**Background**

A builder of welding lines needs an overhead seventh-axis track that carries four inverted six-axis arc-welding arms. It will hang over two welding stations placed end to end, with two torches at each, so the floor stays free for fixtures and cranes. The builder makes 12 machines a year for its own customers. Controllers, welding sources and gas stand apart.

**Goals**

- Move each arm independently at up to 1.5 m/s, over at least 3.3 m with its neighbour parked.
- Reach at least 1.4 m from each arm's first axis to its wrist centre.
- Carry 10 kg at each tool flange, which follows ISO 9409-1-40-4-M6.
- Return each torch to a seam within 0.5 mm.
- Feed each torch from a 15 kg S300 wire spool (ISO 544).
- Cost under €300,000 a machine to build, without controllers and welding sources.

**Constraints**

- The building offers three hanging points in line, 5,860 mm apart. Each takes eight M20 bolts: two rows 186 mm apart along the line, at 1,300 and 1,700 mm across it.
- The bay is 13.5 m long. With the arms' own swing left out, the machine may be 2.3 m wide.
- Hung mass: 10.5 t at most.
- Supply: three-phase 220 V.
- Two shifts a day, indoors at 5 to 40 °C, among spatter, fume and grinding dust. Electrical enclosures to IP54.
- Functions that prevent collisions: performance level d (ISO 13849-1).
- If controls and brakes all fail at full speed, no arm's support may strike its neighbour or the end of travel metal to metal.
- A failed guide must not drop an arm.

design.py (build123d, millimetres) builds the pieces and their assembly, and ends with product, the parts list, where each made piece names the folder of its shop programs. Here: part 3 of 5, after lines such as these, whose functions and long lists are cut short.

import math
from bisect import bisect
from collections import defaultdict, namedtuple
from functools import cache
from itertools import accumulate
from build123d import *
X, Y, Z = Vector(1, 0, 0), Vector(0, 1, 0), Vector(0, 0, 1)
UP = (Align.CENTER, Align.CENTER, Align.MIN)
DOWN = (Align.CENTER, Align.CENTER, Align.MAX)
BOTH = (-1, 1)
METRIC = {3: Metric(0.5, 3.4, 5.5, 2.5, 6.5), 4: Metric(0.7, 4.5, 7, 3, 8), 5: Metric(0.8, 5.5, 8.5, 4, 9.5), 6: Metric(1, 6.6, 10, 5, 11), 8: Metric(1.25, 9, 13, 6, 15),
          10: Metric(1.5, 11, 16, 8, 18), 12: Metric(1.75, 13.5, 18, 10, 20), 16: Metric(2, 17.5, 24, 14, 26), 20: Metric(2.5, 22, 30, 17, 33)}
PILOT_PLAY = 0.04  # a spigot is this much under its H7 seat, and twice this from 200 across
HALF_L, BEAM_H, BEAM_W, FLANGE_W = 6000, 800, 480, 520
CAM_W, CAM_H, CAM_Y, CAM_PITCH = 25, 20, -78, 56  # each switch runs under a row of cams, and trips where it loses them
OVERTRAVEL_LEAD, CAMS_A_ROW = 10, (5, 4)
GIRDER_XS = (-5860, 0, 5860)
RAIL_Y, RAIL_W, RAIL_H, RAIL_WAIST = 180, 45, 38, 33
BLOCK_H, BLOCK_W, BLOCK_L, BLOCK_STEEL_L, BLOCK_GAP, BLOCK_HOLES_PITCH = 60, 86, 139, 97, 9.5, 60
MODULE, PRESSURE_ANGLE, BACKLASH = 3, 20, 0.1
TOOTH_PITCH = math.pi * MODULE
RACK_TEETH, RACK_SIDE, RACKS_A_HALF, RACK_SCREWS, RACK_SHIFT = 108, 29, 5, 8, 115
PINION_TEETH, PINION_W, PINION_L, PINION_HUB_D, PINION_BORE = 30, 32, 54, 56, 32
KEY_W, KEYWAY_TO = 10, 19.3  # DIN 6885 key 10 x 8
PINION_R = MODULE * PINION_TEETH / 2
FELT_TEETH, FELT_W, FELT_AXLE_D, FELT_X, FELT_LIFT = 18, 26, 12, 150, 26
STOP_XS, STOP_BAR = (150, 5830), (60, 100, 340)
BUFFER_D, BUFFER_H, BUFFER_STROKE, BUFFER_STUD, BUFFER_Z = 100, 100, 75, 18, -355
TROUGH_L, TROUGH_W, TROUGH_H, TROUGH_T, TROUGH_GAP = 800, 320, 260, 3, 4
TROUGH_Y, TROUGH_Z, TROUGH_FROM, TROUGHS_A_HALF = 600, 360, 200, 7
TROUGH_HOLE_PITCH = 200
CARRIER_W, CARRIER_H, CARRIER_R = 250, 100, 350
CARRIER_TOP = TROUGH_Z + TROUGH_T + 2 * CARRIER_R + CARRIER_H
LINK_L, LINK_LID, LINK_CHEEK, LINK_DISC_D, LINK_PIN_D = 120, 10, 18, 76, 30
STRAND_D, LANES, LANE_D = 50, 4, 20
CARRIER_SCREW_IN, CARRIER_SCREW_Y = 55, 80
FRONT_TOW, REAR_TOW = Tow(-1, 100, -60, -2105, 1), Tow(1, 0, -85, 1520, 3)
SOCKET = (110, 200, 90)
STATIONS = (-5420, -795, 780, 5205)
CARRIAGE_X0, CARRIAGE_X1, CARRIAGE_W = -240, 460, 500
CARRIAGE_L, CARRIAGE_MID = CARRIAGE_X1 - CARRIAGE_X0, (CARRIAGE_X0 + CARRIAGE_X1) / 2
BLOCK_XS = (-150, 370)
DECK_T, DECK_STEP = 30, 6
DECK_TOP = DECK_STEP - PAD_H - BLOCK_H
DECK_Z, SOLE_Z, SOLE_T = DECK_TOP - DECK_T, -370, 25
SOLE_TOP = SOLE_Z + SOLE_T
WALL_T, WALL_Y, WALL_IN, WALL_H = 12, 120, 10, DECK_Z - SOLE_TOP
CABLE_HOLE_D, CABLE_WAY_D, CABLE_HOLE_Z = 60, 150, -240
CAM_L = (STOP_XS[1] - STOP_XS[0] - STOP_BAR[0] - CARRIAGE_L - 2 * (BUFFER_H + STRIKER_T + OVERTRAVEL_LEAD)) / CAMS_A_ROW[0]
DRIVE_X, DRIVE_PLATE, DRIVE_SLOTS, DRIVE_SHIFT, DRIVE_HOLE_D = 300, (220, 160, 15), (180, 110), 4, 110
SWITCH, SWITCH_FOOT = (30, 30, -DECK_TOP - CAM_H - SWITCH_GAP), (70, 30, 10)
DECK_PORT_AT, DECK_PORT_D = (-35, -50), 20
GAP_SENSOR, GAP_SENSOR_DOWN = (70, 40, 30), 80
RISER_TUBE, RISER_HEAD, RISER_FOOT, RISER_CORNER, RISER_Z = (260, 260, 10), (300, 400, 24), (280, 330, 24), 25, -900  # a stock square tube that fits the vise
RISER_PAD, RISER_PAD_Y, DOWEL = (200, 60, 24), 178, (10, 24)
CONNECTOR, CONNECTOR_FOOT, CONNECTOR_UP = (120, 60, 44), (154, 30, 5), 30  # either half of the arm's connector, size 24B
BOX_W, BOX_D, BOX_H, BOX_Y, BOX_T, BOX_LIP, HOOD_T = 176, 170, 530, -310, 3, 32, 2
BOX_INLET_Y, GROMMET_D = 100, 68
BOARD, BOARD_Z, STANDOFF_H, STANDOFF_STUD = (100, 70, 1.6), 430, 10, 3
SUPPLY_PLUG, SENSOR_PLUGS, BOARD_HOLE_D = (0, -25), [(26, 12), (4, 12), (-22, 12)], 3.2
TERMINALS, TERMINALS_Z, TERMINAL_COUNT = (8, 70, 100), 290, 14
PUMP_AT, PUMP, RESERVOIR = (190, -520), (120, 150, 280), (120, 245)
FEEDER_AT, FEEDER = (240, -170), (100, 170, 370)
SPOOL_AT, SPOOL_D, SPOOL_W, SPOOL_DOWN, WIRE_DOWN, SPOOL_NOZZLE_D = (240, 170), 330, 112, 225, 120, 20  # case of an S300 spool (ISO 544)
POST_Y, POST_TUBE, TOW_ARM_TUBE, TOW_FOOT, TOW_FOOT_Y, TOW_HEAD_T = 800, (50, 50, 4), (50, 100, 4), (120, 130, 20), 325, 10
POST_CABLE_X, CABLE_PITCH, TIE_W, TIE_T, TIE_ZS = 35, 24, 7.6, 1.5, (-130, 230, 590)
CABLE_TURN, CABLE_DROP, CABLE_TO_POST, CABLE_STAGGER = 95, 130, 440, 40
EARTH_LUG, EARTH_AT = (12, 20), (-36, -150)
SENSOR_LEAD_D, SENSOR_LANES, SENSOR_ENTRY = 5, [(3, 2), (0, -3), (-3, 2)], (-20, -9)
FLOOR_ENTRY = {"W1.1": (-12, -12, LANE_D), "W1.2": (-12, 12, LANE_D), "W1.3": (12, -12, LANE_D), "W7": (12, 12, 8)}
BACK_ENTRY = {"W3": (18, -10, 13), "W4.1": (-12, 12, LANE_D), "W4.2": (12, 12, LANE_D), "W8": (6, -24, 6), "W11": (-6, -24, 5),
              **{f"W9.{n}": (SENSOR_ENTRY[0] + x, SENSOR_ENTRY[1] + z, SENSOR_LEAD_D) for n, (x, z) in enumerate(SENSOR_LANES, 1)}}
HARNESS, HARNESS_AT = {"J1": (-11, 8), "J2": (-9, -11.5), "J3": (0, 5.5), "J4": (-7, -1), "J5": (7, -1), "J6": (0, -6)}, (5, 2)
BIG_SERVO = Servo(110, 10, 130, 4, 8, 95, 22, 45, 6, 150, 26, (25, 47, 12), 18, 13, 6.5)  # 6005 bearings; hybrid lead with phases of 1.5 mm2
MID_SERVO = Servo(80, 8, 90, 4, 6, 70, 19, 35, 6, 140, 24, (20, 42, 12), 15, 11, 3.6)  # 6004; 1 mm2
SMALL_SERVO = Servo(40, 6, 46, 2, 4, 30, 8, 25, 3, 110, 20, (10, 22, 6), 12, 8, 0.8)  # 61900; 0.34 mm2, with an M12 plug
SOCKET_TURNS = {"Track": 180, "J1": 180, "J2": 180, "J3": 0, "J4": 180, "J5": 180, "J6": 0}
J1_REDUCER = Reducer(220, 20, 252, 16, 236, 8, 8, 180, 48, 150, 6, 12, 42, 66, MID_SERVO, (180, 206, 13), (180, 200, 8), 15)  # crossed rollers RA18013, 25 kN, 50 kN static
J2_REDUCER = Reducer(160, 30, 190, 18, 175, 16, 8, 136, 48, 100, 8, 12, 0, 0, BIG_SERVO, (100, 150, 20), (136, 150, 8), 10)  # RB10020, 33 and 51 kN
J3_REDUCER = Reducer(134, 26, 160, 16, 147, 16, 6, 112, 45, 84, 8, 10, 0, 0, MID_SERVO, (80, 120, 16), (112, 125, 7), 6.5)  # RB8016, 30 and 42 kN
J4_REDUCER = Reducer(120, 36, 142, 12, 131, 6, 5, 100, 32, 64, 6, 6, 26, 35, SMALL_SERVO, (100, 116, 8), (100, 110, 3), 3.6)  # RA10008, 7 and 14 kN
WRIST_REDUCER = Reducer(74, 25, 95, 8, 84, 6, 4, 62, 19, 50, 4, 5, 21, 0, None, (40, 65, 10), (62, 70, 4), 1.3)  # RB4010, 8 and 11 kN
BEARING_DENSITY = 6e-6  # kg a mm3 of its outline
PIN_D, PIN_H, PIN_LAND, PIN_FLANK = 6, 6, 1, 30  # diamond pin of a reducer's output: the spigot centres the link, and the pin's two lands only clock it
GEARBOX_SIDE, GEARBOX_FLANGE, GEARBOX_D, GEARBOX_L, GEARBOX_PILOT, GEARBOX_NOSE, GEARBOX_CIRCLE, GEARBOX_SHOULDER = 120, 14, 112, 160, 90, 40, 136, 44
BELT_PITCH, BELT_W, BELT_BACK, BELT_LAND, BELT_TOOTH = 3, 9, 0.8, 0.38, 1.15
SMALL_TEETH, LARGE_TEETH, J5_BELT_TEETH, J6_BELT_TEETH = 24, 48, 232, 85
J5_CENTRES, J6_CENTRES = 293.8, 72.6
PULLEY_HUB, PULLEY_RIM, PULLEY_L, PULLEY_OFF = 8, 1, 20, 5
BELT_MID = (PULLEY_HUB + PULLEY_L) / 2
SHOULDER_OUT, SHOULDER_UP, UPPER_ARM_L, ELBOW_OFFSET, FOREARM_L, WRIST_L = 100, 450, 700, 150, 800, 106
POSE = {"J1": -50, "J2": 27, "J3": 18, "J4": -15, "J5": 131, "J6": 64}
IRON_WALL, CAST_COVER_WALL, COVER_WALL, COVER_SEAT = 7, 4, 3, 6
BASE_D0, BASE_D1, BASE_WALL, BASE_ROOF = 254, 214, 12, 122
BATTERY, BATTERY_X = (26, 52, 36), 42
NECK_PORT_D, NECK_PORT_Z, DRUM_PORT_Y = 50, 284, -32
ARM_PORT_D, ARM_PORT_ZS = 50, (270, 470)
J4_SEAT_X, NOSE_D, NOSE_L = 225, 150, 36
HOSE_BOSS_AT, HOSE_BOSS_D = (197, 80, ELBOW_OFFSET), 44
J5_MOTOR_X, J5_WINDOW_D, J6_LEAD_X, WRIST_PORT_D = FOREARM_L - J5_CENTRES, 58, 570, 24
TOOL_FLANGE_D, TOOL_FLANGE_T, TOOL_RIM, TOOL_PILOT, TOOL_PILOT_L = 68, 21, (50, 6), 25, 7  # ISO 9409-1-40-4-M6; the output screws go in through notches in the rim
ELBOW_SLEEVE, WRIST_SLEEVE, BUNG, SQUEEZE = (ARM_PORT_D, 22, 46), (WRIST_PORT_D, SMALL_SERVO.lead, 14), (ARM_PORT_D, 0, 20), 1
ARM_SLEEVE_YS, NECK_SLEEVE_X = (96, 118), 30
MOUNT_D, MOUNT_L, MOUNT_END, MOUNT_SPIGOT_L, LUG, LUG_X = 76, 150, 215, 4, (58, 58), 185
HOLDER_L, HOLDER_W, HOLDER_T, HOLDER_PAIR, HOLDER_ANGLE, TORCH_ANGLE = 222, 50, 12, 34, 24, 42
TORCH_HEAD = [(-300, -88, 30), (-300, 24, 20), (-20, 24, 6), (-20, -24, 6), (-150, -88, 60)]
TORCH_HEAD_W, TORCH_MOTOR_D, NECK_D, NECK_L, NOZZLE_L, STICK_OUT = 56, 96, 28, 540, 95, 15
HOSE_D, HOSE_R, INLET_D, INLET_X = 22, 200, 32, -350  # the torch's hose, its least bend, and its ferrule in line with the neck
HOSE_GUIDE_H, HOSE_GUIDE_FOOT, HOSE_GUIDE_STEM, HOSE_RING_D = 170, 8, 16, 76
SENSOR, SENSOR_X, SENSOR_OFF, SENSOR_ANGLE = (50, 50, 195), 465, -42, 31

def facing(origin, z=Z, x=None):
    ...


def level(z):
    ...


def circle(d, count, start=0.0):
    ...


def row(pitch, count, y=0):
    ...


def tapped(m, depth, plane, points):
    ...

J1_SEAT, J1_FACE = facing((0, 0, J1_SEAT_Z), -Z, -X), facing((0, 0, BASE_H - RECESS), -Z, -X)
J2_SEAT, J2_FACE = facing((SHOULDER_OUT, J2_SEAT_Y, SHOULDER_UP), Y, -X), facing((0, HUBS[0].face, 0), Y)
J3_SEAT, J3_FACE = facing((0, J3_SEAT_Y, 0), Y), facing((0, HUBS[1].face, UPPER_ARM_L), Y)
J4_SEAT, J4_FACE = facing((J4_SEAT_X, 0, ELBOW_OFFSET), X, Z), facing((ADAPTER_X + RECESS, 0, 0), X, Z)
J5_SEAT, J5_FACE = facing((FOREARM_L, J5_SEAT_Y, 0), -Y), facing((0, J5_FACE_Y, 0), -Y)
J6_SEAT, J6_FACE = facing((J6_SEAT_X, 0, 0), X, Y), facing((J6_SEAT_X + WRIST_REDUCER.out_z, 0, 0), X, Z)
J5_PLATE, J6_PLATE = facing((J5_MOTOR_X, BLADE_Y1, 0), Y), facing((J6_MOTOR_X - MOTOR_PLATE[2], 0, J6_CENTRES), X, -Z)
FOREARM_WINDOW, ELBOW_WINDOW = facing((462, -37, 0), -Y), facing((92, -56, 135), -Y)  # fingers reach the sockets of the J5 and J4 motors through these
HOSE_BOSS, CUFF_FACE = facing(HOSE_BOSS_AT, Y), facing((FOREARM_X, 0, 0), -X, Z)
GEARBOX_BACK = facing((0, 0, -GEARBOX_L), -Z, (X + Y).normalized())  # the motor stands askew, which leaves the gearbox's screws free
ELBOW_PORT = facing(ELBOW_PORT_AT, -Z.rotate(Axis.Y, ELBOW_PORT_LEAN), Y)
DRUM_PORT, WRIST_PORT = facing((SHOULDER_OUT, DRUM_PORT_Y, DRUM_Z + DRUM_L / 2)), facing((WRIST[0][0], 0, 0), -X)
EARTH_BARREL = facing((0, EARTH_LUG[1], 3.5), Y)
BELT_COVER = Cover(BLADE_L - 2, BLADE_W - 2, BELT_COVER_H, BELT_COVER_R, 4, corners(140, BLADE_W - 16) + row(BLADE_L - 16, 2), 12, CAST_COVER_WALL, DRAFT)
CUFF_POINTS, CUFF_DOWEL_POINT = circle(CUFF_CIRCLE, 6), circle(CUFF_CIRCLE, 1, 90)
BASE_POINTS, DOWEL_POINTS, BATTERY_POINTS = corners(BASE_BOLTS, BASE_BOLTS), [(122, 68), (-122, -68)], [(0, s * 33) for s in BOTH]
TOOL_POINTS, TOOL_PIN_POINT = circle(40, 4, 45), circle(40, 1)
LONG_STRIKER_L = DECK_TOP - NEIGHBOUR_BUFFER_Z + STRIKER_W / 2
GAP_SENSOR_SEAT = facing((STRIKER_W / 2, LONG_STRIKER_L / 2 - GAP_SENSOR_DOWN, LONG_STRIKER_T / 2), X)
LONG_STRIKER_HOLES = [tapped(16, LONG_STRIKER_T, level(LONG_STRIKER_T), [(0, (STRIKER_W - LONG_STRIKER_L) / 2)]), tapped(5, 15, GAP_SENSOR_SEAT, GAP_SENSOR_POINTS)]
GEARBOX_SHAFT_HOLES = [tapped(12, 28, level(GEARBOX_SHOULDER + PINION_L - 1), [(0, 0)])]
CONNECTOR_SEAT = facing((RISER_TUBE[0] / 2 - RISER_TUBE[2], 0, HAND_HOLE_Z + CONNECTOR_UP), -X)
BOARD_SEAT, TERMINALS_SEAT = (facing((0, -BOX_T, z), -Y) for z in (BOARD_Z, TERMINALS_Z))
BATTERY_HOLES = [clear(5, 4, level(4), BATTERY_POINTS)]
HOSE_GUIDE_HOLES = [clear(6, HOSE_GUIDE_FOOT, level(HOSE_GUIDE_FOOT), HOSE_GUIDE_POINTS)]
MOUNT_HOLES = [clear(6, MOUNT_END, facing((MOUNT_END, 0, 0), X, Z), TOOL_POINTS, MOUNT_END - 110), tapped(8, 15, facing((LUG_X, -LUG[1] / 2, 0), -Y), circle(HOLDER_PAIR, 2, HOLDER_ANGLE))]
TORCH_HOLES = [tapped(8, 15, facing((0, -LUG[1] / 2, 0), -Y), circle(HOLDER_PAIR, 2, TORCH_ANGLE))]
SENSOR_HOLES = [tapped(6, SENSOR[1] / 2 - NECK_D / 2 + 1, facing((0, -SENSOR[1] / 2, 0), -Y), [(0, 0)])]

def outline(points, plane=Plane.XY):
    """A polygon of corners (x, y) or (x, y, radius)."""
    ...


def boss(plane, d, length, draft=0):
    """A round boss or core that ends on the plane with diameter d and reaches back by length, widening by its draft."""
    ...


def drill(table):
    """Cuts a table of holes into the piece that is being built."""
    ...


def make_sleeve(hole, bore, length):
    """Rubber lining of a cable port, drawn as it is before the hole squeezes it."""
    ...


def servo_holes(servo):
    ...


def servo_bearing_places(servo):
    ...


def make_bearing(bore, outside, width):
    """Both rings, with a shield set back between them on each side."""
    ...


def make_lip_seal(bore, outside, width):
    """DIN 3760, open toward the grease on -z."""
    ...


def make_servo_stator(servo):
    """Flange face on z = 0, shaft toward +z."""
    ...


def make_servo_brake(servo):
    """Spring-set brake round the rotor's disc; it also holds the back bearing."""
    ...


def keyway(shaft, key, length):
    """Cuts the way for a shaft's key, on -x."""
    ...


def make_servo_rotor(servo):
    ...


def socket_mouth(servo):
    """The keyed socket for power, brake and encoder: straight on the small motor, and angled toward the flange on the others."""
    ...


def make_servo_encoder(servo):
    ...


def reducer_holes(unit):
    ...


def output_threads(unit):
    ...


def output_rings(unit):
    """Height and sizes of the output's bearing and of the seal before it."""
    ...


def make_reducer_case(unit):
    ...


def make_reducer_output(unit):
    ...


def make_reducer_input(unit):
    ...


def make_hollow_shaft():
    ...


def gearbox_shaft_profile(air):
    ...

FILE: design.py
def make_gearbox_shaft():
    """Planet carrier and output shaft, with its fitted key."""
    with BuildPart() as shaft:
        revolve(gearbox_shaft_profile(0), Axis.Z)
        with BuildSketch(Plane.YZ), Locations((0, GEARBOX_SHOULDER + PINION_L / 2)):
            SlotOverall(PINION_L - 9, KEY_W - PILOT_PLAY / 2, rotation=90)
        extrude(amount=KEYWAY_TO - 0.3)
        drill(GEARBOX_SHAFT_HOLES)
    return shaft.part


def pitch_radius(teeth):
    return teeth * BELT_PITCH / (2 * math.pi)


def pulley_holes(bore):
    return [tapped(3 if bore == SMALL_SERVO.shaft else 4, 5, facing((bore / 2 + 4, 0, PULLEY_HUB / 2), X), [(0, 0)])]


@cache
def make_pulley(teeth, bore, key):
    tips = pitch_radius(teeth) - BELT_LAND
    with BuildPart() as pulley:
        with BuildSketch(level(PULLEY_HUB)):
            Circle(tips)
            with PolarLocations(tips, teeth):
                Trapezoid(2.4, 2 * BELT_TOOTH + 0.3, 78, rotation=90, mode=Mode.SUBTRACT)
        extrude(amount=PULLEY_L - PULLEY_HUB)
        with Locations((0, 0, PULLEY_HUB), (0, 0, PULLEY_L - PULLEY_RIM)):
            Cylinder(tips + 2.5, PULLEY_RIM, align=UP)
        Cylinder(bore / 2 + 4, PULLEY_HUB, align=UP)
        Hole(bore / 2)
        keyway(bore, key, PULLEY_L)
        drill(pulley_holes(bore))
    return pulley.part


def on_belt(centres, s, h):
    """The point s along the loop, clockwise from the top of the small pulley, and h outside the pitch line."""
    r1, r2 = pitch_radius(SMALL_TEETH), pitch_radius(LARGE_TEETH)
    a = math.asin((r1 - r2) / centres)
    run, wrap = centres * math.cos(a), r2 * (math.pi - 2 * a)
    if s < run:
        return (r1 + h) * math.sin(a) + s * math.cos(a), (r1 + h) * math.cos(a) - s * math.sin(a)
    if s < run + wrap:
        t = math.pi / 2 - a - (s - run) / r2
        return centres + (r2 + h) * math.cos(t), (r2 + h) * math.sin(t)
    s -= run + wrap
    if s < run:
        return centres + (r2 + h) * math.sin(a) - s * math.cos(a), -(r2 + h) * math.cos(a) - s * math.sin(a)
    t = a - math.pi / 2 - (s - run) / r1
    return (r1 + h) * math.cos(t), (r1 + h) * math.sin(t)


def mesh_angle(teeth, centres, large):
    """The direction, from a pulley's middle, of a belt tooth that lies in it."""
    x, y = on_belt(centres, (teeth // 2 - 4.5 if large else teeth - 4.5) * BELT_PITCH, 0)
    return math.degrees(math.atan2(y, x - centres * large))


def make_belt(teeth, centres):
    tooth = [(-0.85, -BELT_LAND), (-0.5, -BELT_LAND - BELT_TOOTH), (0.5, -BELT_LAND - BELT_TOOTH), (0.85, -BELT_LAND)]
    r1, r2 = pitch_radius(SMALL_TEETH) + BELT_BACK, pitch_radius(LARGE_TEETH) + BELT_BACK
    a = math.asin((r1 - r2) / centres)
    (x1, y1), (x2, y2) = (r1 * math.sin(a), r1 * math.cos(a)), (centres + r2 * math.sin(a), r2 * math.cos(a))
    with BuildPart() as belt:
        with BuildSketch():
            with BuildLine():
                Line((x1, y1), (x2, y2))
                ThreePointArc((x2, y2), (centres + r2, 0), (x2, -y2))
                Line((x2, -y2), (x1, -y1))
                ThreePointArc((x1, -y1), (-r1, 0), (x1, y1))
            make_face()
        extrude(amount=BELT_W / 2, both=True)
        inside = outline([on_belt(centres, (k + 0.5) * BELT_PITCH + u, h) for k in range(teeth) for u, h in tooth], level(-BELT_W / 2))
        extrude(inside, BELT_W, mode=Mode.SUBTRACT)
    return belt.part


def make_battery():
    with BuildPart() as battery:
        Box(*BATTERY, align=UP)
        fillet(battery.edges().filter_by(Axis.Y).group_by(Axis.Z)[-1], 8)
        Box(14, BATTERY[1] + 26, 4, align=UP)
        drill(BATTERY_HOLES)
    return battery.part


def make_torch_mount():
    """Collision sensor with its bellows and a lug for the holder; x runs out of the tool flange."""
    r, pilot = MOUNT_D / 2, (TOOL_PILOT - PILOT_PLAY) / 2
    bellows = [(x + dx, r - dr) for x in range(80, 130, 12) for dx, dr in ((0, 0), (6, 6))]
    with BuildPart() as mount:
        revolve(outline([(-MOUNT_SPIGOT_L, 0), (-MOUNT_SPIGOT_L, pilot), (0, pilot), (0, r, 2), *bellows, (140, r), (MOUNT_L, r - 4), (MOUNT_END, r - 4, 6), (MOUNT_END, 0)]), Axis.X)
        with Locations((MOUNT_L, -LUG[1] / 2, 0)):
            Box(MOUNT_L, MOUNT_D, MOUNT_D, align=(Align.MIN, Align.MAX, Align.CENTER), mode=Mode.SUBTRACT)
        add(boss(facing((-PIN_H, 0, TOOL_PIN_POINT[0][0]), -X), PIN_D - PILOT_PLAY / 2, PIN_H))
        drill(MOUNT_HOLES)
    return mount.part


def make_torch_head():
    """Wire-pull drive of the torch; x runs toward the tip."""
    with BuildPart() as head:
        extrude(outline(TORCH_HEAD, Plane.XZ), TORCH_HEAD_W / 2, both=True)
        with BuildSketch(Plane.XZ):
            RectangleRounded(LUG[0], LUG[0], 10)
        extrude(amount=LUG[1] / 2, both=True)
        with Locations(Plane.XZ), Locations((TORCH_HEAD[0][0], -40)):
            Cylinder(TORCH_MOTOR_D / 2, 90)
        fillet(head.edges().filter_by(GeomType.CIRCLE).group_by(lambda e: abs(e.center().Y))[-1], 14)
        add(boss(facing((INLET_X, 0, 0), -X), INLET_D, 70))
        drill(TORCH_HOLES)
    return head.part


def make_torch_neck():
    r, tip = NECK_D / 2, NECK_L + NOZZLE_L
    with BuildPart() as neck:
        revolve(outline([(LUG[0] / 2, 0), (LUG[0] / 2, r + 4), (60, r + 4), (66, r), (NECK_L - 2, r), (NECK_L, r - 2), (NECK_L + 2, r), (tip - 35, r), (tip, r - 4), (tip, 3), (tip + 3, 2), (tip + 3, 0.6),
                         (tip + STICK_OUT, 0.6), (tip + STICK_OUT, 0)]), Axis.X)
    return neck.part


def make_hose_guide():
    """The hose slides through its ring, which lies across x."""
    with BuildPart() as guide:
        Cylinder(HOSE_BOSS_D / 2, HOSE_GUIDE_FOOT, align=UP)
        Cylinder(HOSE_GUIDE_STEM / 2, HOSE_GUIDE_H - HOSE_RING_D / 2, align=UP)
        with Locations((0, 0, HOSE_GUIDE_H)):
            Torus(HOSE_RING_D / 2, HOSE_GUIDE_STEM / 2 + 2, rotation=(0, -90, 0))
        drill(HOSE_GUIDE_HOLES)
    return guide.part


def make_seam_sensor():
    with BuildPart() as sensor:
        with Locations(Rot(0, SENSOR_ANGLE, 0) * Pos(0, 0, SENSOR_OFF)):
            Box(*SENSOR)
        fillet(sensor.edges(), 8)
        Cylinder(NECK_D / 2 + 0.03, SENSOR[2], rotation=(0, 90, 0), mode=Mode.SUBTRACT)
        drill(SENSOR_HOLES)
    return sensor.part


@cache
def make_cap_screw(m, length):
    with BuildPart() as screw:
        Cylinder(METRIC[m].head / 2, m, align=UP)
        Cylinder(m / 2, length, align=DOWN)
        with BuildSketch(level(m)):
            RegularPolygon(METRIC[m].key / 2, 6, major_radius=False)
        extrude(amount=-0.55 * m, mode=Mode.SUBTRACT)
    return screw.part


@cache
def make_set_screw(m, length):
    with BuildPart() as screw:
        Cylinder(m / 2, length, align=DOWN)
        with BuildSketch():
            RegularPolygon(m / 4, 6, major_radius=False)
        extrude(amount=-m / 2, mode=Mode.SUBTRACT)
    return screw.part


@cache
def make_dowel(d, length):
    with BuildPart() as dowel:
        Cylinder(d / 2, length, align=UP)
        chamfer(dowel.edges().filter_by(GeomType.CIRCLE), d / 10)
    return dowel.part


# Frames of the links, in their carriage's coordinates

L0 = Pos(0, 0, RISER_Z) * Rot(180, 0, 0)
L1 = L0 * Rot(0, 0, POSE["J1"])
L2 = L1 * Pos(SHOULDER_OUT, 0, SHOULDER_UP) * Rot(0, POSE["J2"], 0)
L3 = L2 * Pos(0, 0, UPPER_ARM_L) * Rot(0, POSE["J3"], 0)
L4 = L3 * Pos(0, 0, ELBOW_OFFSET) * Rot(180 + POSE["J4"], 0, 0)
L5 = L4 * Pos(FOREARM_L, 0, 0) * Rot(0, POSE["J5"], 0)
L6 = L5 * Rot(POSE["J6"], 0, 0)
TOOL = L6 * Pos(WRIST_L, 0, 0)
HOLDER = TOOL * Pos(LUG_X, 0, 0) * Rot(0, -HOLDER_ANGLE, 0)
TORCH = HOLDER * Pos(HOLDER_L, 0, 0) * Rot(0, TORCH_ANGLE, 0)
WIRE_TIP = TORCH * Pos(NECK_L + NOZZLE_L + STICK_OUT, 0, 0)


def at(origin, z=Z, x=None):
    return facing(origin, z, x).location


def spots(places, *table):
    """Where the screws of some holes bear, for each place of their piece."""
    return [place * holes.plane.location * Pos(x, y, -holes.sink) for place in (places if isinstance(places, list) else [places]) for holes in table for x, y in holes.points]


def around(places):
    """The places, and the same again turned half round the middle."""
    return [Rot(0, 0, turn) * place for turn in (0, 180) for place in places]


DECK, SOLE = Pos(0, 0, DECK_Z), Pos(0, 0, SOLE_Z)
DRIVE = Pos(DRIVE_X, 0, DECK_Z - DRIVE_PLATE[2])
TRACK_MOTOR = DRIVE * at(GEARBOX_BACK.origin, Z, GEARBOX_BACK.x_dir)
FELT = Pos(FELT_X, PINION_R - MODULE * FELT_TEETH / 2, DECK_TOP)
SWITCH_PLACES = [Pos(CARRIAGE_MID, CAM_Y + y, DECK_TOP) for y, _ in row(CAM_PITCH, 2)]
STRIKERS, LONG_STRIKERS = ([Pos(CARRIAGE_MID, 0, 0) * place for place in around([at((CARRIAGE_L / 2, 0, z), X)])] for z in (BUFFER_Z, DECK_TOP - LONG_STRIKER_L / 2))
RISER, RISER_TOP = Pos(0, 0, RISER_Z + RISER_FOOT[2]), Pos(0, 0, SOLE_Z - RISER_PAD[2] - RISER_HEAD[2])
CONNECTOR_PLACE = RISER * CONNECTOR_SEAT.location
BOX = Pos(0, BOX_Y, SOLE_TOP)
BOARD_PLACE = BOX * BOARD_SEAT.offset(STANDOFF_H).location
PUMP_PLACE, FEEDER_PLACE, SPOOL_PLACE = Pos(*PUMP_AT, SOLE_TOP), Pos(*FEEDER_AT, SOLE_Z), Pos(*SPOOL_AT, SOLE_Z)
BATTERY_PLACE = L0 * at((BATTERY_X, 0, BASE_ROOF), -Z)
CARRIAGE_EARTH = at((*EARTH_AT, SOLE_TOP), Z, -X)

# Each sleeve: its kind, the piece that it lines, that piece's body, and its middle, with z toward the side that it goes in from
Lining = namedtuple("Lining", "name host body place")
LININGS = [*(Lining("Wall sleeve", "Side wall", "carriage", at((0, s * (WALL_Y - WALL_T / 2), CABLE_HOLE_Z), Y * s)) for s in BOTH),
           Lining("Deck sleeve", "Deck", "carriage", DECK * Pos(*DECK_PORT_AT, DECK_T / 2)),
           Lining("Neck sleeve", "Turret", "turret", L1 * at((NECK_SLEEVE_X, 0, NECK_PORT_Z), -X)),
           Lining("Arm sleeve", "Turret", "turret", L1 * DRUM_PORT.offset(-IRON_WALL).location),
           *(Lining("Arm sleeve", "Upper arm", "upper arm", L2 * at((0, y, z), -Y)) for y, z in zip(ARM_SLEEVE_YS, ARM_PORT_ZS)),
           Lining("Elbow sleeve", "Elbow", "elbow", L3 * ELBOW_PORT.offset(-IRON_WALL).location),
           Lining("Window bung", "Elbow", "elbow", L3 * ELBOW_WINDOW.location), Lining("Window bung", "Forearm", "forearm", L4 * FOREARM_WINDOW.location),
           Lining("Wrist sleeve", "Wrist housing", "wrist", L5 * WRIST_PORT.offset(-WRIST_SLEEVE[2] / 3).location)]

# Each arm joint: the link that holds the reducer's case and its place, the link on the output and its place, the reducer's ratio, and N m and degrees a second at the joint
Joint = namedtuple("Joint", "unit holder case driven face ratio rated peak speed")
JOINTS = {"J1": Joint(J1_REDUCER, "turret", L1 * J1_SEAT.location, "carriage", L0 * J1_FACE.location, 130, 350, 1050, 230),
          "J2": Joint(J2_REDUCER, "turret", L1 * J2_SEAT.location, "upper arm", L2 * J2_FACE.location, 141, 720, 1500, 210),
          "J3": Joint(J3_REDUCER, "elbow", L3 * J3_SEAT.location, "upper arm", L2 * J3_FACE.location, 121, 320, 960, 230),
          "J4": Joint(J4_REDUCER, "elbow", L3 * J4_SEAT.location, "forearm", L4 * J4_FACE.location, 100, 32, 80, 420),
          "J5": Joint(WRIST_REDUCER, "forearm", L4 * J5_SEAT.location, "wrist", L5 * J5_FACE.location, 50, 32, 73, 420),
          "J6": Joint(WRIST_REDUCER, "wrist", L5 * J6_SEAT.location, "flange", L6 * J6_FACE.location, 30, 15, 27, 630)}
CHAIN = {"J1": ("carriage", "turret", L1, Z), "J2": ("turret", "upper arm", L2, Y), "J3": ("upper arm", "elbow", L3, Y),
         "J4": ("elbow", "forearm", L4, X), "J5": ("forearm", "wrist", L5, Y), "J6": ("wrist", "flange", L6, X)}
BELTS = {"J5": (L4 * J5_PLATE.location, J5_BELT_TEETH, J5_CENTRES), "J6": (L5 * J6_PLATE.location, J6_BELT_TEETH, J6_CENTRES)}
MOTORS = {"Track": (BIG_SERVO, "carriage", TRACK_MOTOR),
          **{name: (SMALL_SERVO, j.holder, BELTS[name][0]) if name in BELTS else (j.unit.servo, j.holder, j.case * Pos(j.unit.offset, 0, -j.unit.back)) for name, j in JOINTS.items()}}

BEAM = Pos(0, 0, -WIRE_TIP.position.Z)  # the work lies at z = 0
UNITS = {k + 1: BEAM * Pos(x, 0, 0) for k, x in enumerate(STATIONS)}
LEFT, RIGHT = [k for k in UNITS if k % 2], [k for k in UNITS if not k % 2]  # the two carriages of each half
TOWS = {k: REAR_TOW if k in LEFT else FRONT_TOW for k in UNITS}
COPIES, BODIES, PLACED, SCREWS = defaultdict(list), defaultdict(list, frame=[]), {}, {}


def named(body_name, k):
    return body_name if body_name == "frame" else f"{body_name} {k}"


def record(name, piece, body_name, unit, place):
    copy = f"{name}-{len(COPIES[name]) + 1}"
    COPIES[name].append(copy)
    COPIES[name, unit].append(copy)
    BODIES[named(body_name, unit)].append(copy)
    PLACED[copy] = Compound.cast(piece.wrapped.Moved(place.wrapped))
    return PLACED[copy]


def on_beam(name, piece, places):
    return [record(name, piece, "frame", None, BEAM * place) for place in places]


def on_units(name, piece, body_name, places, units=UNITS):
    """Copies on that body of each carriage and its arm; places may depend on the unit."""
    found = [(k, places(k) if callable(places) else places) for k in units]
    return [record(name, piece, body_name, k, UNITS[k] * place) for k, some in found for place in (some if isinstance(some, list) else [some])]


def screws(name, m, length, places, body_name=None):
    SCREWS[name] = f"ISO4762 M{m}x{length}"
    return on_units(name, make_cap_screw(m, length), body_name, places) if body_name else on_beam(name, make_cap_screw(m, length), places)


def motor(name, part):
    servo, holder, place = MOTORS[name]
    if part == "screw":
        return screws(f"{name} motor screw", servo.m, {4: 10, 6: 16, 8: 20}[servo.m], spots(place, *servo_holes(servo)), holder)
    if part == "bearing":
        return on_units(f"{name} motor bearing", make_bearing(*servo.bearing), holder, [place * spot for spot in servo_bearing_places(servo)])
    if part == "encoder":
        place = place * Rot(0, 0, SOCKET_TURNS[name])
    if part == "rotor" and name in BELTS:
        place = place * Rot(0, 0, mesh_angle(*BELTS[name][1:], False))
    make = {"stator": make_servo_stator, "rotor": make_servo_rotor, "brake": make_servo_brake, "encoder": make_servo_encoder}[part]
    return on_units(f"{name} motor {part}", make(servo), f"{name} rotor" if part == "rotor" else holder, place)

def reducer(name, part):
    j, piece = JOINTS[name], f"{name} reducer {part}"
    if part == "case":
        return on_units(piece, make_reducer_case(j.unit), j.holder, j.case)
    if part == "output":
        return on_units(piece, make_reducer_output(j.unit), j.driven, j.face * Pos(0, 0, -j.unit.out_z))
    if part in ("bearing", "seal"):
        z, size = output_rings(j.unit)[part]
        return on_units(piece, (make_bearing if part == "bearing" else make_lip_seal)(*size), j.holder, j.case * Pos(0, 0, z))
    if name in BELTS:
        return on_units(piece, make_hollow_shaft(), f"{name} input", at(j.case.position, Plane(j.case).z_dir, Plane(pulley(name, True)).x_dir))
    return on_units(piece, make_reducer_input(j.unit), f"{name} rotor", MOTORS[name][2])


def case_screws(name, length):
    j = JOINTS[name]
    return screws(f"{name} case screw", j.unit.m, length, spots(j.case, reducer_holes(j.unit)[0]), j.holder)


def output_screws(name, length, place, holes):
    return screws(f"{name} output screw", holes.m, length, spots(place, holes), JOINTS[name].driven)


def pulley(name, large):
    plate, teeth, centres = BELTS[name]
    place = plate * Pos(centres * large, 0, PULLEY_OFF + BELT_MID) * Rot(0, 0, mesh_angle(teeth, centres, large))
    return place * Rot(180 * (large and name == "J6"), 0, 0) * Pos(0, 0, -BELT_MID)


def in_mesh(k, x, teeth):
    """The turn that brings a pinion of that carriage into the rack's gaps."""
    along = (STATIONS[k - 1] + x - math.copysign(HALF_L / 2, STATIONS[k - 1]) - RACK_SHIFT) % TOOTH_PITCH
    return Rot(0, 0, 90 + math.degrees(2 * along / (MODULE * teeth)))


def gearbox_shaft(k):
    return DRIVE * in_mesh(k, DRIVE_X, PINION_TEETH)


def sleeves(name, size):
    piece = make_sleeve(*size)
    return [copy for lining in LININGS if lining.name == name for copy in on_units(name, piece, lining.body, lining.place)]


def lined(k):
    """Each lining of a unit with its copy."""
    return [(lining, COPIES[lining.name, k][sum(other.name == lining.name for other in LININGS[:n])]) for n, lining in enumerate(LININGS)]


def beam_earth(k):
    station, side = STATIONS[k - 1], TOWS[k].side
    return at((math.copysign(HALF_L / 2, station) - station, side * BEAM_W / 2, BEAM_H / 2), Y * side, -X * side)


def cam_places():
    return [at((s * sum(STOP_XS) / 2 + x, switch.position.Y, 0), -Z) for s in BOTH for switch, count in zip(SWITCH_PLACES, CAMS_A_ROW) for x, _ in row(CAM_L, count)]


def carriage_buffer(k):
    return spots(LONG_STRIKERS[k in RIGHT], LONG_STRIKER_HOLES[0])[0]


def gap_sensor(k):
    return LONG_STRIKERS[k in RIGHT] * GAP_SENSOR_SEAT.location


def tow_foot(k):
    return Pos(TOWS[k].post, TOWS[k].side * TOW_FOOT_Y, SOLE_Z - TOW_FOOT[2])


def in_trough(k, back=0):
    """The trough's floor at the carrier's fixed end, or so many holes behind it."""
    return Pos(TOWS[k].fixed - back * TROUGH_HOLE_PITCH, TOWS[k].side * TROUGH_Y, TROUGH_Z + TROUGH_T)


def on_tow_head(k):
    return Pos(TOWS[k].moving, TOWS[k].side * TROUGH_Y, CARRIER_TOP - CARRIER_H)


# Helpers of the product's tables


def point(k, frame, p=(0, 0, 0)):
    return [round(v, 3) for v in (UNITS[k] * frame * Pos(*p)).position]


def way(frame, direction=Z):
    return [round(v, 6) for v in (frame * Pos(*direction)).position - frame.position]


def welds(*pairs):
    """Fillet welds between all copies of two pieces that touch."""
    box = cache(lambda copy: PLACED[copy].bounding_box(optimal=False))

    def touch(a, b):
        overlap = sorted(min(p, q) - max(r, s) for p, q, r, s in zip(box(a).max, box(b).max, box(a).min, box(b).min))
        return overlap[0] > -0.01 and overlap[1] > 1

    return [[a, b, "weld"] for first, second in pairs for a in COPIES[first] for b in COPIES[second] if (first != second or a < b) and touch(a, b)]


def put(copies, direction=None, travel=60, **more):
    return {"put": copies, **({"from": list(direction), "travel": travel} if direction is not None else {}), **more}


def one_by_one(copies, direction, travel=60):
    return [put([copy], direction, travel) for copy in copies]


def both_sides(copies, direction, travel=60):
    """The first half of the copies comes from the direction, the rest from the opposite one."""
    return [put(copies[:len(copies) // 2], direction, travel), put(copies[len(copies) // 2:], -Vector(*direction), travel)]


def aside(name, steps, direction, travel):
    return [{"group": name, "steps": steps}, put([f"@{name}"], direction, travel)]


def beam_order():
    c = COPIES
    steps = [put(c["Beam flange"][:1]), put(c["Beam flange"][1:2], X), put(c["Diaphragm"], Z),
             *one_by_one(c["Beam web"][:2], -Y), *one_by_one(c["Beam web"][2:], Y), *one_by_one(c["Beam flange"][2:], Z), *both_sides(c["End plate"], X),
             put(c["Rail pad"] + c["Rack pad"] + c["Stop pad"], -Z), *one_by_one(c["Switch cam"], -Z), put(c["Saddle"], Z),
             *both_sides(c["Beam gusset"], Y, 250), *both_sides(c["Bracket foot"], -Y), *both_sides(c["Bracket arm"], -Y)]
    for g in range(len(GIRDER_XS)):
        def own(name):
            count = len(c[name]) // len(GIRDER_XS)
            return c[name][g * count:(g + 1) * count]

        steps += aside(f"girder {g + 1}", [put(own("Girder foot")), put(own("Girder sole"), -Z), *both_sides(own("Girder web"), X), put(own("Girder end"), Z, 540), put(own("Girder top"), Z),
                                           *both_sides(own("Wide rib"), X, 130), *both_sides(own("Narrow rib"), X, 130)], Z, 60)
    return steps + [put(c["Girder screw"], Z, 130), put(c["Rail"][::2], -Z), put(c["Rail"][1::2], -Z), put(c["Rail screw"], -Z), *one_by_one(c["Rack"], -Z), put(c["Rack screw"], -Z),
                    put(c["Rack dowel"], -Z), put(c["Trough"], Z, 100), put(c["Trough screw"], Z)]


def stop_order():
    steps = []
    for n, (foot, bar) in enumerate(zip(COPIES["Stop foot"], COPIES["Stop bar"])):
        buffer = [COPIES["End buffer plate"][n], COPIES["End buffer rubber"][n]]
        steps += aside(f"stop {n + 1}", [put([foot]), put([bar], -Z), put(buffer, way(PLACED[buffer[0]].location), 30)], -Z, 620)
    return steps + [put(COPIES["Stop screw"], -Z)]


def parts(k, name, *kinds):
    return [copy for kind in kinds for copy in COPIES[f"{name} {kind}", k]]


def sleeve_order(k, host):
    return [put([copy], way(lining.place), 50) for lining, copy in lined(k) if lining.host == host]


def motor_order(k, name):
    back = way(MOTORS[name][2], -Z)
    return [put(parts(k, f"{name} motor", "stator", "rotor", "bearing", "brake", "encoder"), back), put(COPIES[f"{name} motor screw", k], back, 25)]


def carriage_order(k):
    def c(name):
        return COPIES[name, k]

    end = math.copysign(1, STATIONS[k - 1])
    frame = [put(c("Deck")), put(c("Side wall"), -Z), *both_sides(c("End wall"), X), *both_sides(c("Carriage rib"), Y, 140), put(c("Sole"), -Z), put(c("Riser pad"), -Z),
             put(c("Short striker") + c("Long striker"), -Z, 300)]
    drive = [put(c("Drive plate")), put(parts(k, "Track gearbox", "case", "shaft", "input"), -Z, 110), put(c("Gearbox screw"), -Z, 30), *motor_order(k, "Track"),
             put(c("Pinion"), Z), put(c("End washer"), Z), put(c("Pinion screw"), Z)]
    riser = [put(c("Riser tube")), put(c("Riser head"), Z), put(c("Riser foot"), -Z), put(c("Riser dowel"), Z, 20)]
    return [put(c("Guide block"), X * end, HALF_L - abs(STATIONS[k - 1]) + CARRIAGE_X1),
            *aside(f"carriage {k}", frame + [put(parts(k, "Felt", "axle", "pinion"), Z), put(c("Position switch"), Z), put(c("Switch screw"), Z, 80), *sleeve_order(k, "Deck")], -Z, 150),
            put(c("Block screw"), -Z, 300), *both_sides(c("Catch hook"), Y), *both_sides(c("Hook screw"), Y),
            *aside(f"drive {k}", drive, -Z, 380), put(c("Drive screw"), -Z, 260), *aside(f"riser {k}", riser, -Z, 60), put(c("Riser screw"), -Z)]


def equipment_order(k):
    def c(name):
        return COPIES[name, k]

    side = TOWS[k].side
    hood = [put(c("Box hood")), put(c("Filter mat"), Y, 160)]
    box = [put(c("Box chassis")), *both_sides(c("Box gasket"), -X, 20), put(c("Clinch nut"), Y, 20), put(c("Standoff"), -Y, 20), put(c("Limit board"), -Y, 200), put(c("Board screw"), -Y, 20), put(c("Terminal rail"), -Y, 200), put(c("Terminal rail screw"), -Y, 200)]
    post = [put(c("Tow arm")), put(c("Tow foot"), Z), put(c("Tow post"), Y * side), put(c("Front tow head") + c("Rear tow head"), Z)]
    return [
        put(parts(k, "Carriage buffer", "plate", "rubber"), way(carriage_buffer(k)), 30),
        put(c("Gap sensor"), way(gap_sensor(k)), 30), put(c("Gap sensor screw"), way(gap_sensor(k))), *(put(c(name), path=[[-300, 0, 0], [0, 0, -300]]) for name in ("Arm socket", "Arm socket screw")),
        *sleeve_order(k, "Side wall"), *(put([c(name)[n]], direction, 30) for n, direction in enumerate((Z, Y * side)) for name in ("Earth lug", "Earth screw")),
        *aside(f"box {k}", box, -Y, 340), put(c("Box screw"), Z, 30), put(c("Floor grommet"), Z, 20), put(c("Grommet"), -Y, 20), *aside(f"hood {k}", hood, -Y, 340), put(c("Hood screw"), -Y, 20),
        put(parts(k, "Grease", "pump", "reservoir"), -Y, 240), put(c("Pump screw"), Z, 30), put(parts(k, "Feeder", "case", "drive"), -Z), put(c("Feeder screw"), -Z, 30),
        put(c("Spool case"), -Z), put(c("Spool screw"), -Z, 30),
        *aside(f"post {k}", post, Y * side, 420), put(c("Tow screw"), -Z), put(c("Cable tie"), in_place="tied"),
        put(c("Carrier end"), Z, 300), put(c("Carrier fixed screw") + c("Carrier moving screw"), -Z, 30), put(c("Supply socket"), Z, 300), put(c("Socket screw"), -Z, 30), put(c("Earth grommet"), Z, 20)]


def arm_order(k):
    def c(name):
        return COPIES[name, k]

    def out(name, sign=1):
        return way(JOINTS[name].case, Z * sign)

    def gear(name, travel):
        """A reducer goes in with its motor or its pulley on it."""
        n = int(name == "J6")
        fitted = pulley_steps(name, True, c("Large pulley")[n], c("Large pulley screw")[n]) if name in BELTS else motor_order(k, name)
        return [*aside(f"{name} drive {k}", [put(parts(k, f"{name} reducer", "case", "output", "bearing", "seal", "input")), *fitted], out(name), travel), put(c(f"{name} case screw"), out(name), 40)]

    def pulley_steps(name, large, wheel, screw):
        return [put([wheel], way(pulley(name, large)), 30), put([screw], way(pulley(name, large), X), 15)]

    def belt(name, sign):
        n, plate = int(name == "J6"), BELTS[name][0]
        steps = [put([c("Motor plate")[n]]), *motor_order(k, name), *pulley_steps(name, False, c("Small pulley")[n], c("Small pulley screw")[n])]
        # The endless belt is slipped over its pulleys before the plate is screwed down, and tightened along the slots
        return [*aside(f"{name} motor {k}", steps, way(plate, Z * sign), 120), put(c("Motor plate screw")[2 * n:2 * n + 2], way(plate, Z * sign), 15), put(c(f"{name} belt"), in_place="threaded")]

    def cover(name, direction, travel, n=0, count=4):
        return [put([c(name)[n]], direction, travel), put(c(f"{name} screw")[n * count:(n + 1) * count], direction, travel)]

    base = [put(c("Base")), put(c("Battery"), Z, 130), put(c("Battery screw"), Z, 20), put(c("Base dowel"), Z, 20), put(c("J1 guard tube"), Z, 230)]
    elbow = [put(c("Elbow")), *sleeve_order(k, "Elbow"), *gear("J3", 190), *cover("Elbow cover", out("J3", -1), 50), *gear("J4", 170)]
    forearm = [put(c("Forearm")), *sleeve_order(k, "Forearm"), *gear("J5", 70), *belt("J5", 1), *cover("Belt cover", out("J5", -1), 60, count=len(BELT_COVER.points)),
               put(c("Wrist housing"), out("J5"), 30), put(c("J5 output screw"), out("J5"), 110), put(c("Guard tube"), out("J5"), 180), *sleeve_order(k, "Wrist housing"),
               *gear("J6", 70), *belt("J6", -1), *cover("Wrist lid", out("J5"), 20),
               put(c("Tool flange"), out("J6"), 20), put(c("J6 output screw"), out("J6"), 30)]
    arm = [put(c("Turret")), *sleeve_order(k, "Turret"), *gear("J1", 190), *aside(f"base {k}", base, out("J1"), 90), put(c("J1 output screw"), out("J1"), 170),
           *gear("J2", 200), *cover("Turret cover", out("J2", -1), 100),
           put(c("Upper arm"), out("J2"), 80), put(c("J2 output screw"), out("J2"), 120), *cover("Hub cap", out("J2"), 25), *sleeve_order(k, "Upper arm"),
           *aside(f"elbow {k}", elbow, out("J3", -1), 80), put(c("J3 output screw"), out("J3"), 110), *cover("Hub cap", out("J3"), 25, 1),
           put(c("Forearm adapter"), out("J4"), 20), put(c("J4 output screw"), out("J4"), 70), put(c("J4 guard tube"), out("J4"), 100), put(c("Cuff dowel"), out("J4"), 20),
           *aside(f"forearm {k}", forearm, out("J4"), 60), *(put([screw], path=[way(L4, 30 * X), way(L4, (0, -3 * y, 3 * x))]) for screw, (x, y) in zip(c("Cuff screw"), CUFF_POINTS)),
           put(c("Hose guide"), out("J3"), 20), put(c("Hose guide screw"), out("J3"), 25)]
    side = way(TOOL, -Y)
    return [*aside(f"arm {k}", arm, -Z, 60), *(put([screw], path=[[0, 0, -55], [3 * x, -3 * y, 0]]) for screw, (x, y) in zip(c("Base screw"), BASE_POINTS)),
            put(c("Arm plug"), path=[[0, 0, -20], [-60, 0, 0], [0, 0, 20], [-200, 0, 0]]), put(c("Hand cover"), -X, 20), put(c("Hand cover screw"), -X, 20),
            put(c("Torch mount"), out("J6"), 20), put(c("Mount screw"), out("J6"), 230), put(c("Torch holder"), side, 20), put(c("Holder screw")[:2], side, 25),
            put(parts(k, "Torch", "head", "neck"), way(TOOL, Y), 40), put(c("Holder screw")[2:], side, 25), put(c("Seam sensor"), way(TORCH, X), 260), put(c("Sensor screw"), side, 20)]


def cable(k, d, *legs, bend=4, finish="black rubber"):
    """Each leg is a body, a frame on it and corners in that frame; a corner is rounded to its own radius or to bend diameters, as far as its sides allow."""
    names, places, radii = zip(*((named(body_name, k), Vector(point(k, frame, p[:3])), p[3] if len(p) > 3 else bend * d) for body_name, frame, *points in legs for p in points))
    runs = [b - a for a, b in zip(places, places[1:])]
    turns = [0, *(math.tan(math.radians(a.get_angle(b)) / 2) + 1e-3 for a, b in zip(runs, runs[1:])), 0]
    widest = [0.98 * run.length / (a + b + 1e-9) for run, a, b in zip(runs, turns, turns[1:])]
    through = [(names[0], places[0], runs[0])]
    for n, (before, after) in enumerate(zip(runs, runs[1:]), 1):
        back = min(widest[n - 1], widest[n], radii[n]) * turns[n]
        start = places[n] - before.normalized() * back
        through += [(names[n], start, before)] * (back > 1 and (start - through[-1][1]).length > d / 2) + [(names[n], places[n] + after.normalized() * back, after)]
    through.append((names[-1], places[-1], runs[-1]))
    return {"d": d, "finish": finish, "through": [[name, [round(v, 2) for v in p], [round(v, 4) for v in run.normalized()]] for name, p, run in through]}


def beside(offset, *legs):
    """One leg for each corner of a bundle's legs, for the lead that starts so far off its middle."""
    names, places, radii = zip(*((body_name, (frame * Pos(*p[:3])).position, p[3:]) for body_name, frame, *points in legs for p in points))
    runs, found = [(b - a).normalized() for a, b in zip(places, places[1:])], []
    for body_name, place, radius, before, after in zip(names, places, radii, runs[:1] + runs, runs + runs[-1:]):
        offset = offset - before * (offset.dot(before + after) / before.dot(before + after))
        found.append((body_name, Pos(), (*(place + offset), *radius)))
    return found


def plug(name, straight):
    """The last leg of a motor's lead, which runs straight into its socket."""
    servo, holder, place = MOTORS[name]
    return holder, place * Rot(0, 0, SOCKET_TURNS[name]) * socket_mouth(servo).location, (0, 0, straight), (0, 0, 0)


def carriage(*points):
    return "carriage", Pos(), *points


def terminal(x, y):
    return x, y, SOLE_TOP + TERMINALS_Z - TERMINALS[1] / 2


def carrier_course(k, y, inward=0):
    """Legs between the carrier's end links, y off its middle: it lies in the trough, rises through a half circle and runs back, long enough for the travel and the buffers' stroke."""
    tow, sides = TOWS[k], 12
    y, radius = y + tow.side * TROUGH_Y, CARRIER_R - inward
    fixed, moving, overrun = tow.fixed + LINK_L / 2, tow.moving + LINK_L / 2, tow.buffers * BUFFER_STROKE
    centre, middle = moving + (track_range(k)[1] + overrun) / 2, Pos(0, 0, CARRIER_TOP - CARRIER_H / 2 - CARRIER_R)
    bend = [(centre + x, y, z, radius) for x, z in circle(2 * radius / math.cos(math.pi / sides), sides, 180 / sides - 90) if x > 0]
    return [("frame", middle, (fixed, y, -radius)), ("frame" if k in LEFT else "carriage", middle, *bend), ("carriage", middle, (moving, y, radius))]


def carrier(k):
    return [cable(k, STRAND_D, *carrier_course(k, y, inward), finish=BLUE) for y, _ in row(STRAND_D, CARRIER_W // STRAND_D) for inward, _ in row(STRAND_D, CARRIER_H // STRAND_D)]


def supply_cable(k, lane):
    """From the supply socket through the carrier and down the tow post: W1.1 to W1.3 to the terminals, and W2, the outermost, to the feeder."""
    tow, half, (near, outer) = TOWS[k], CABLE_PITCH / 2, (BOTH[n] for n in divmod(lane, 2))
    y, turn = tow.side * row(STRAND_D, LANES)[lane][0], tow.moving - CABLE_TURN
    post = tow.post - POST_CABLE_X + half * (near - 1), tow.side * (POST_Y + half * outer)
    low, feeder = -472 - half * outer - 40 * (lane == LANES - 1), (FEEDER_AT[0] + 20, FEEDER_AT[1] - FEEDER[1] / 2)
    across, along = (outer, near) if k in LEFT else (near, outer)
    inlet, round_riser = (half * across, BOX_Y - BOX_INLET_Y + half * along), half * (near - 2) - RISER_TUBE[0] / 2
    below = [post] + [(round_riser, 300), (round_riser, inlet[1])] * (k in LEFT)
    if lane == LANES - 1:
        end = [(*p, low) for p in [(post[0], -660)] * (k in RIGHT) + [(feeder[0], inlet[1]), feeder]]
    else:
        end = [(*inlet, low, 3 * LANE_D)] + ([terminal(*inlet)] if along > 0 else [(*inlet, -190), (38 * across, -402, -120), terminal(38 * across, -402)])
    return cable(k, LANE_D, ("frame", in_trough(k, 1), (SOCKET[0] / 2, y, CARRIER_H / 2)), *carrier_course(k, y),
                 ("carriage", Pos(0, 0, CARRIER_TOP - CARRIER_H / 2), *((turn, tow.side * TROUGH_Y + y, z) for z in (0, -CABLE_DROP)), (*post, CABLE_STAGGER * lane - CABLE_TO_POST)),
                 carriage(*((*p, low) for p in below), *end))


def motor_leads(k):
    """W5.1 to W5.6 run side by side from the arm's plug through the first axis, the turret and the upper arm, and each leaves for its motor."""
    x, y = HARNESS_AT
    first_axis = [("carriage", CONNECTOR_PLACE * Pos(0, 1.5 * CONNECTOR[1], CONNECTOR[2] / 2), (0, 0, 0), (0, 35, 0)), ("carriage", L1, (x, y, 10), (x, y, BASE_ROOF))]
    neck = [*first_axis, ("turret", L1, (x, y, NECK_PORT_Z), (70, y, NECK_PORT_Z), (135, -20, 345))]
    # The free loops over J2 and J3 are as long as the ends of their ranges need
    elbow = [*neck, ("turret", L1, (180, DRUM_PORT_Y + 8, 410), (180, DRUM_PORT_Y, 515), (SHOULDER_OUT, DRUM_PORT_Y, 560, 50), (SHOULDER_OUT, DRUM_PORT_Y, 700, 60)),
             ("upper arm", L2, (55, -100, 450, 60), (65, 20, 450, 60), (0, 20, ARM_PORT_ZS[0], 55), (0, 165, ARM_PORT_ZS[0], 45), (0, 185, ARM_PORT_ZS[1], 40), (0, -140, ARM_PORT_ZS[1], 55), (-190, 0, 525, 55)),
             ("elbow", L3 * ELBOW_PORT.location, (0, 0, 90, 50), (0, 0, -60))]
    through_j4 = {s: [("elbow", L3, (-22, 5 * s - 8, 88), (110, 5 * s - 8, 90), (140, 4.5 * s, ELBOW_OFFSET), (J4_SEAT_X - NOSE_L, 4.5 * s, ELBOW_OFFSET)), ("forearm", L4, (390, -4.5 * s, 0))] for s in BOTH}
    ends = {"J1": (first_axis, [("turret", L1, (x + HARNESS["J1"][0], y + HARNESS["J1"][1], 265)), plug("J1", 15)]),
            "J2": (neck, [("turret", L1, (164, -60, 390)), plug("J2", 58)]),
            "J3": (elbow, [("elbow", L3, (-24, 0, 72), (48, 0, 72)), plug("J3", 66)]),
            "J4": (elbow, [("elbow", L3, (-14, 10, 110)), plug("J4", 45)]),
            "J5": (elbow, [*through_j4[-1], plug("J5", 30)]),
            "J6": (elbow, [*through_j4[1], ("forearm", L4, (450, -4, -30), (545, 30, -30), (J6_LEAD_X, 56, 0), (J6_LEAD_X, 131, 0), (FOREARM_L + 4, 131, 0)), ("wrist", L5, (0, 0, 0)), plug("J6", J6_CENTRES - SMALL_SERVO.side / 2)])}
    return [cable(k, MOTORS[name][0].lead, *beside(Vector(way(L1, HARNESS[name])), *shared), *own, bend=3) for name, (shared, own) in ends.items()]


def sensor_leads(k):
    """W9.1 to W9.3 run from the limit board through the deck to the overtravel switch, the speed switch and the gap sensor."""
    x, z, port, board = SENSOR_ENTRY[0], CABLE_HOLE_Z + SENSOR_ENTRY[1], DECK_PORT_AT[0], BOARD_PLACE * Pos(0, 0, BOARD[2])
    shared = carriage((port, -445, 0), (port, -445, z), (port, -360, z), (x, -325, z), (x, -95, z), (*DECK_PORT_AT, z), (*DECK_PORT_AT, DECK_TOP + 22))
    top = (gap_sensor(k) * Pos(GAP_SENSOR[0] / 2, 0, GAP_SENSOR[2] / 2)).position
    over_deck = [(port, top.Y, DECK_TOP + 3), (CARRIAGE_X1 - 40, top.Y, DECK_TOP + 3), (CARRIAGE_X1 - 15, top.Y, DECK_TOP + 8)] * (k in LEFT)
    ends = [*(("carriage", place, (-60, 0, 22), (-SWITCH[0] / 2, 0, 22)) for place in SWITCH_PLACES), carriage(*over_deck, (top.X, top.Y, DECK_TOP + 8), tuple(top))]
    return [cable(k, SENSOR_LEAD_D, ("carriage", board * Pos(*at_board), (0, 0, 0), (0, 0, 120)), *beside(Vector(*lane), shared), end) for at_board, lane, end in zip(SENSOR_PLUGS, SENSOR_LANES, ends)]


def torch_hose(k):
    """W6 hangs from the feeder beside the arm, slides through the guide on the elbow and enters the torch in line with its neck; its loop is the slack for all six axes"""
    ring = L3 * HOSE_BOSS.offset(HOSE_GUIDE_H).location
    return cable(k, HOSE_D, ("carriage", FEEDER_PLACE * Pos(0, -35, -FEEDER[2]), (0, 0, 0), (0, 0, -100)), ("turret", L1, (360, 290, SHOULDER_UP)),
                 ("elbow", ring, (-460, 430, 0), (-460, 0, 0), (100, 0, 0), (435, 335, 0)), ("flange", TORCH, (INLET_X - HOSE_R - 10, 0, 0), (INLET_X, 0, 0)), bend=HOSE_R / HOSE_D)


def cables(k):
    def from_box(name, x, y, *legs, **more):
        """From the terminal at x and y through the box's back."""
        u, v, d = BACK_ENTRY[name]
        return cable(k, d, carriage(terminal(x, y), (x, y, CABLE_HOLE_Z + v), *[(u, BOX_Y - 20, CABLE_HOLE_Z + v)] * (x != u)), ("carriage", Pos(u, 0, CABLE_HOLE_Z + v), legs[0]), *legs[1:], bend=3, **more)

    def grease(x, *points):
        return cable(k, 4, carriage((x, PUMP_AT[1] + PUMP[1] / 2, DECK_TOP + 10), *((*p, DECK_TOP + 10) for p in points)), finish="white plastic")

    side, earth, feeder_y = TOWS[k].side, "#8fb52a rubber", FEEDER_AT[1] - FEEDER[1] / 2
    x7, y7, d7 = FLOOR_ENTRY["W7"][0], BOX_Y - BOX_INLET_Y + FLOOR_ENTRY["W7"][1], FLOOR_ENTRY["W7"][2]
    return [*(supply_cable(k, lane) for lane in range(LANES)), *motor_leads(k), *sensor_leads(k), torch_hose(k),
            from_box("W3", 46, -378, (0, -85, 0), carriage((120, -46, -330)), plug("Track", 85)),
            *(from_box(name, BACK_ENTRY[name][0], -376, (0, y, 0), carriage((BACK_ENTRY[name][0], y, SOLE_Z - 50)),
                       ("carriage", CONNECTOR_PLACE * Pos(y, -CONNECTOR[1] / 2, CONNECTOR[2] / 2), (0, -50, 0), (0, 0, 0))) for name, y in (("W4.1", 30), ("W4.2", 0))),
            cable(k, 4, ("carriage", BATTERY_PLACE, (0, 0, BATTERY[2]), (0, 0, 130)), ("carriage", CONNECTOR_PLACE * Pos(40, 1.5 * CONNECTOR[1], CONNECTOR[2] / 2), (0, 30, 0), (0, 0, 0))),  # W5.7, encoder battery
            cable(k, 10, carriage(*((FEEDER_AT[0], y, SOLE_Z - WIRE_DOWN) for y in (SPOOL_AT[1] - SPOOL_D / 2, feeder_y + FEEDER[1]))), finish="white plastic"),  # wire conduit from the spool
            cable(k, 5, ("flange", TORCH, (LUG[0] / 2, 0, -22), (SENSOR_X - 42, 0, -22))),  # W6.1, seam sensor
            cable(k, 5, ("flange", TOOL, (MOUNT_END, 0, 0), (280, 0, 0), (280, 0, 62))),  # W6.2, collision sensor
            cable(k, d7, carriage(terminal(x7, y7), (x7, y7, SOLE_Z - 10), (215, y7, SOLE_Z - 10), (215, y7, -450), (215, feeder_y, -450)), bend=3),  # W7, feeder and torch
            from_box("W8", 54, -352, (0, -275, 0), ("carriage", PUMP_PLACE * Pos(0, PUMP[1] / 2, 80), (0, 170, 0), (0, 0, 0))),
            cable(k, 8, ("carriage", BOARD_PLACE * Pos(*SUPPLY_PLUG, BOARD[2]), (0, 0, 0), (0, 0, 45), (0, TERMINALS_Z + TERMINALS[1] / 2 - BOARD_Z - SUPPLY_PLUG[1], 45))),  # W10, limit board
            from_box("W11", -52, -350, (0, -240, 0), ("carriage", CARRIAGE_EARTH * EARTH_BARREL.location, (0, 0, 40), (0, 0, 0)), finish=earth),
            cable(k, 5, ("frame", in_trough(k, 1), (-SOCKET[0] / 2, -side * 40, 40), (-100, -side * 40, 40)),
                  ("frame", in_trough(k, 2), (0, -side * CARRIER_SCREW_Y, 40), (0, -side * CARRIER_SCREW_Y, -30), (0, -side * 300, -30), (0, -side * 345, 110)),
                  ("frame", beam_earth(k) * EARTH_BARREL.location, (0, 0, 50), (0, 0, 0)), finish=earth),  # W12
            grease(FELT_X + 10, (FELT_X + 10, FELT.position.Y - 50), (FELT_X, FELT.position.Y - 8.5)),
            *(grease(lane, (lane, s * RAIL_Y), (x + math.copysign(BLOCK_L / 2, lane - x), s * RAIL_Y)) for x, lanes in zip(BLOCK_XS, ((150, 172), (196, 184))) for s, lane in zip(BOTH, lanes))]


def made(name, material, finish):
    return {"folder": name.lower().replace(" ", "_"), "material": material, "finish": finish}


def bought(description, material, finish, kg, holes=(), stud=None):
    threads = [{"male": False, "d": h.m, "pitch": METRIC[h.m].pitch, "from": list(h.plane.from_local_coords((x, y, 0))), "to": list(h.plane.from_local_coords((x, y, -h.depth)))}
               for h in holes if h.kind == "tap" for x, y in h.points]
    if stud:
        threads.append({"male": True, "d": stud[0], "pitch": METRIC[stud[0]].pitch, "from": [0, 0, 0], "to": [0, 0, -stud[1]]})
    return {"bought": description, "material": material, "finish": finish, "grams": round(1000 * kg, 1), **({"threads": threads} if threads else {})}


def drive_pieces():
    ratings = {BIG_SERVO: "2 kW, 6.4 N m, 5000 rpm, braking 8 N m", MID_SERVO: "1 kW, 3.2 N m, 5000 rpm", SMALL_SERVO: "150 W, 0.48 N m, 7000 rpm"}
    pieces = {}
    for name, (servo, _, _) in MOTORS.items():
        sold = f"AC servo motor 200 V {ratings[servo]}, {servo.side} flange, with 24 V stopping brake and absolute encoder"
        pieces |= {f"{name} motor stator": bought(sold, "steel", BLACK, 0.53 * servo.kg), f"{name} motor rotor": bought(sold, "steel", "bright steel", 0.25 * servo.kg),
                   f"{name} motor bearing": bought(sold, "bearing steel", "ground steel", BEARING_DENSITY * make_bearing(*servo.bearing).volume), f"{name} motor brake": bought(sold, "steel", BLACK, 0.16 * servo.kg),
                   f"{name} motor encoder": bought(sold, "PA6-GF30", "#5a1414 plastic", 0.03 * servo.kg)}
    for name, j in JOINTS.items():
        kind = "strain wave" if j.rated < 100 else "cycloidal"
        sold = f"{'hollow ' * bool(j.unit.bore)}{kind} reducer unit, flange {j.unit.flange}, {j.ratio} to 1, sealed, with crossed roller output bearing{' and spur input stage' * bool(j.unit.offset)}"
        bearing_kg = BEARING_DENSITY * make_bearing(*j.unit.bearing).volume
        pieces |= {f"{name} reducer case": bought(sold, "alloy steel", "blackened steel", 0.73 * j.unit.kg - bearing_kg, reducer_holes(j.unit)),
                   f"{name} reducer output": bought(sold, "bearing steel", "bright steel", (0.16 if name in BELTS else 0.25) * j.unit.kg, output_threads(j.unit)),
                   f"{name} reducer bearing": bought(sold, "bearing steel", "ground steel", bearing_kg),
                   f"{name} reducer seal": bought(sold, "rubber NBR", "black rubber", 0.001 * j.unit.kg),
                   f"{name} reducer input": bought(sold, "alloy steel", "bright steel", (0.15 if name in BELTS else 0.013) * j.unit.kg)}
    return pieces


def hinge(k, name, parent, child, frame, axis=Z, **more):
    return {"name": f"{name} {k}", "type": "hinge", "on": named(parent, k), "moves": named(child, k), "at": point(k, frame), "axis": way(frame, axis), **more}
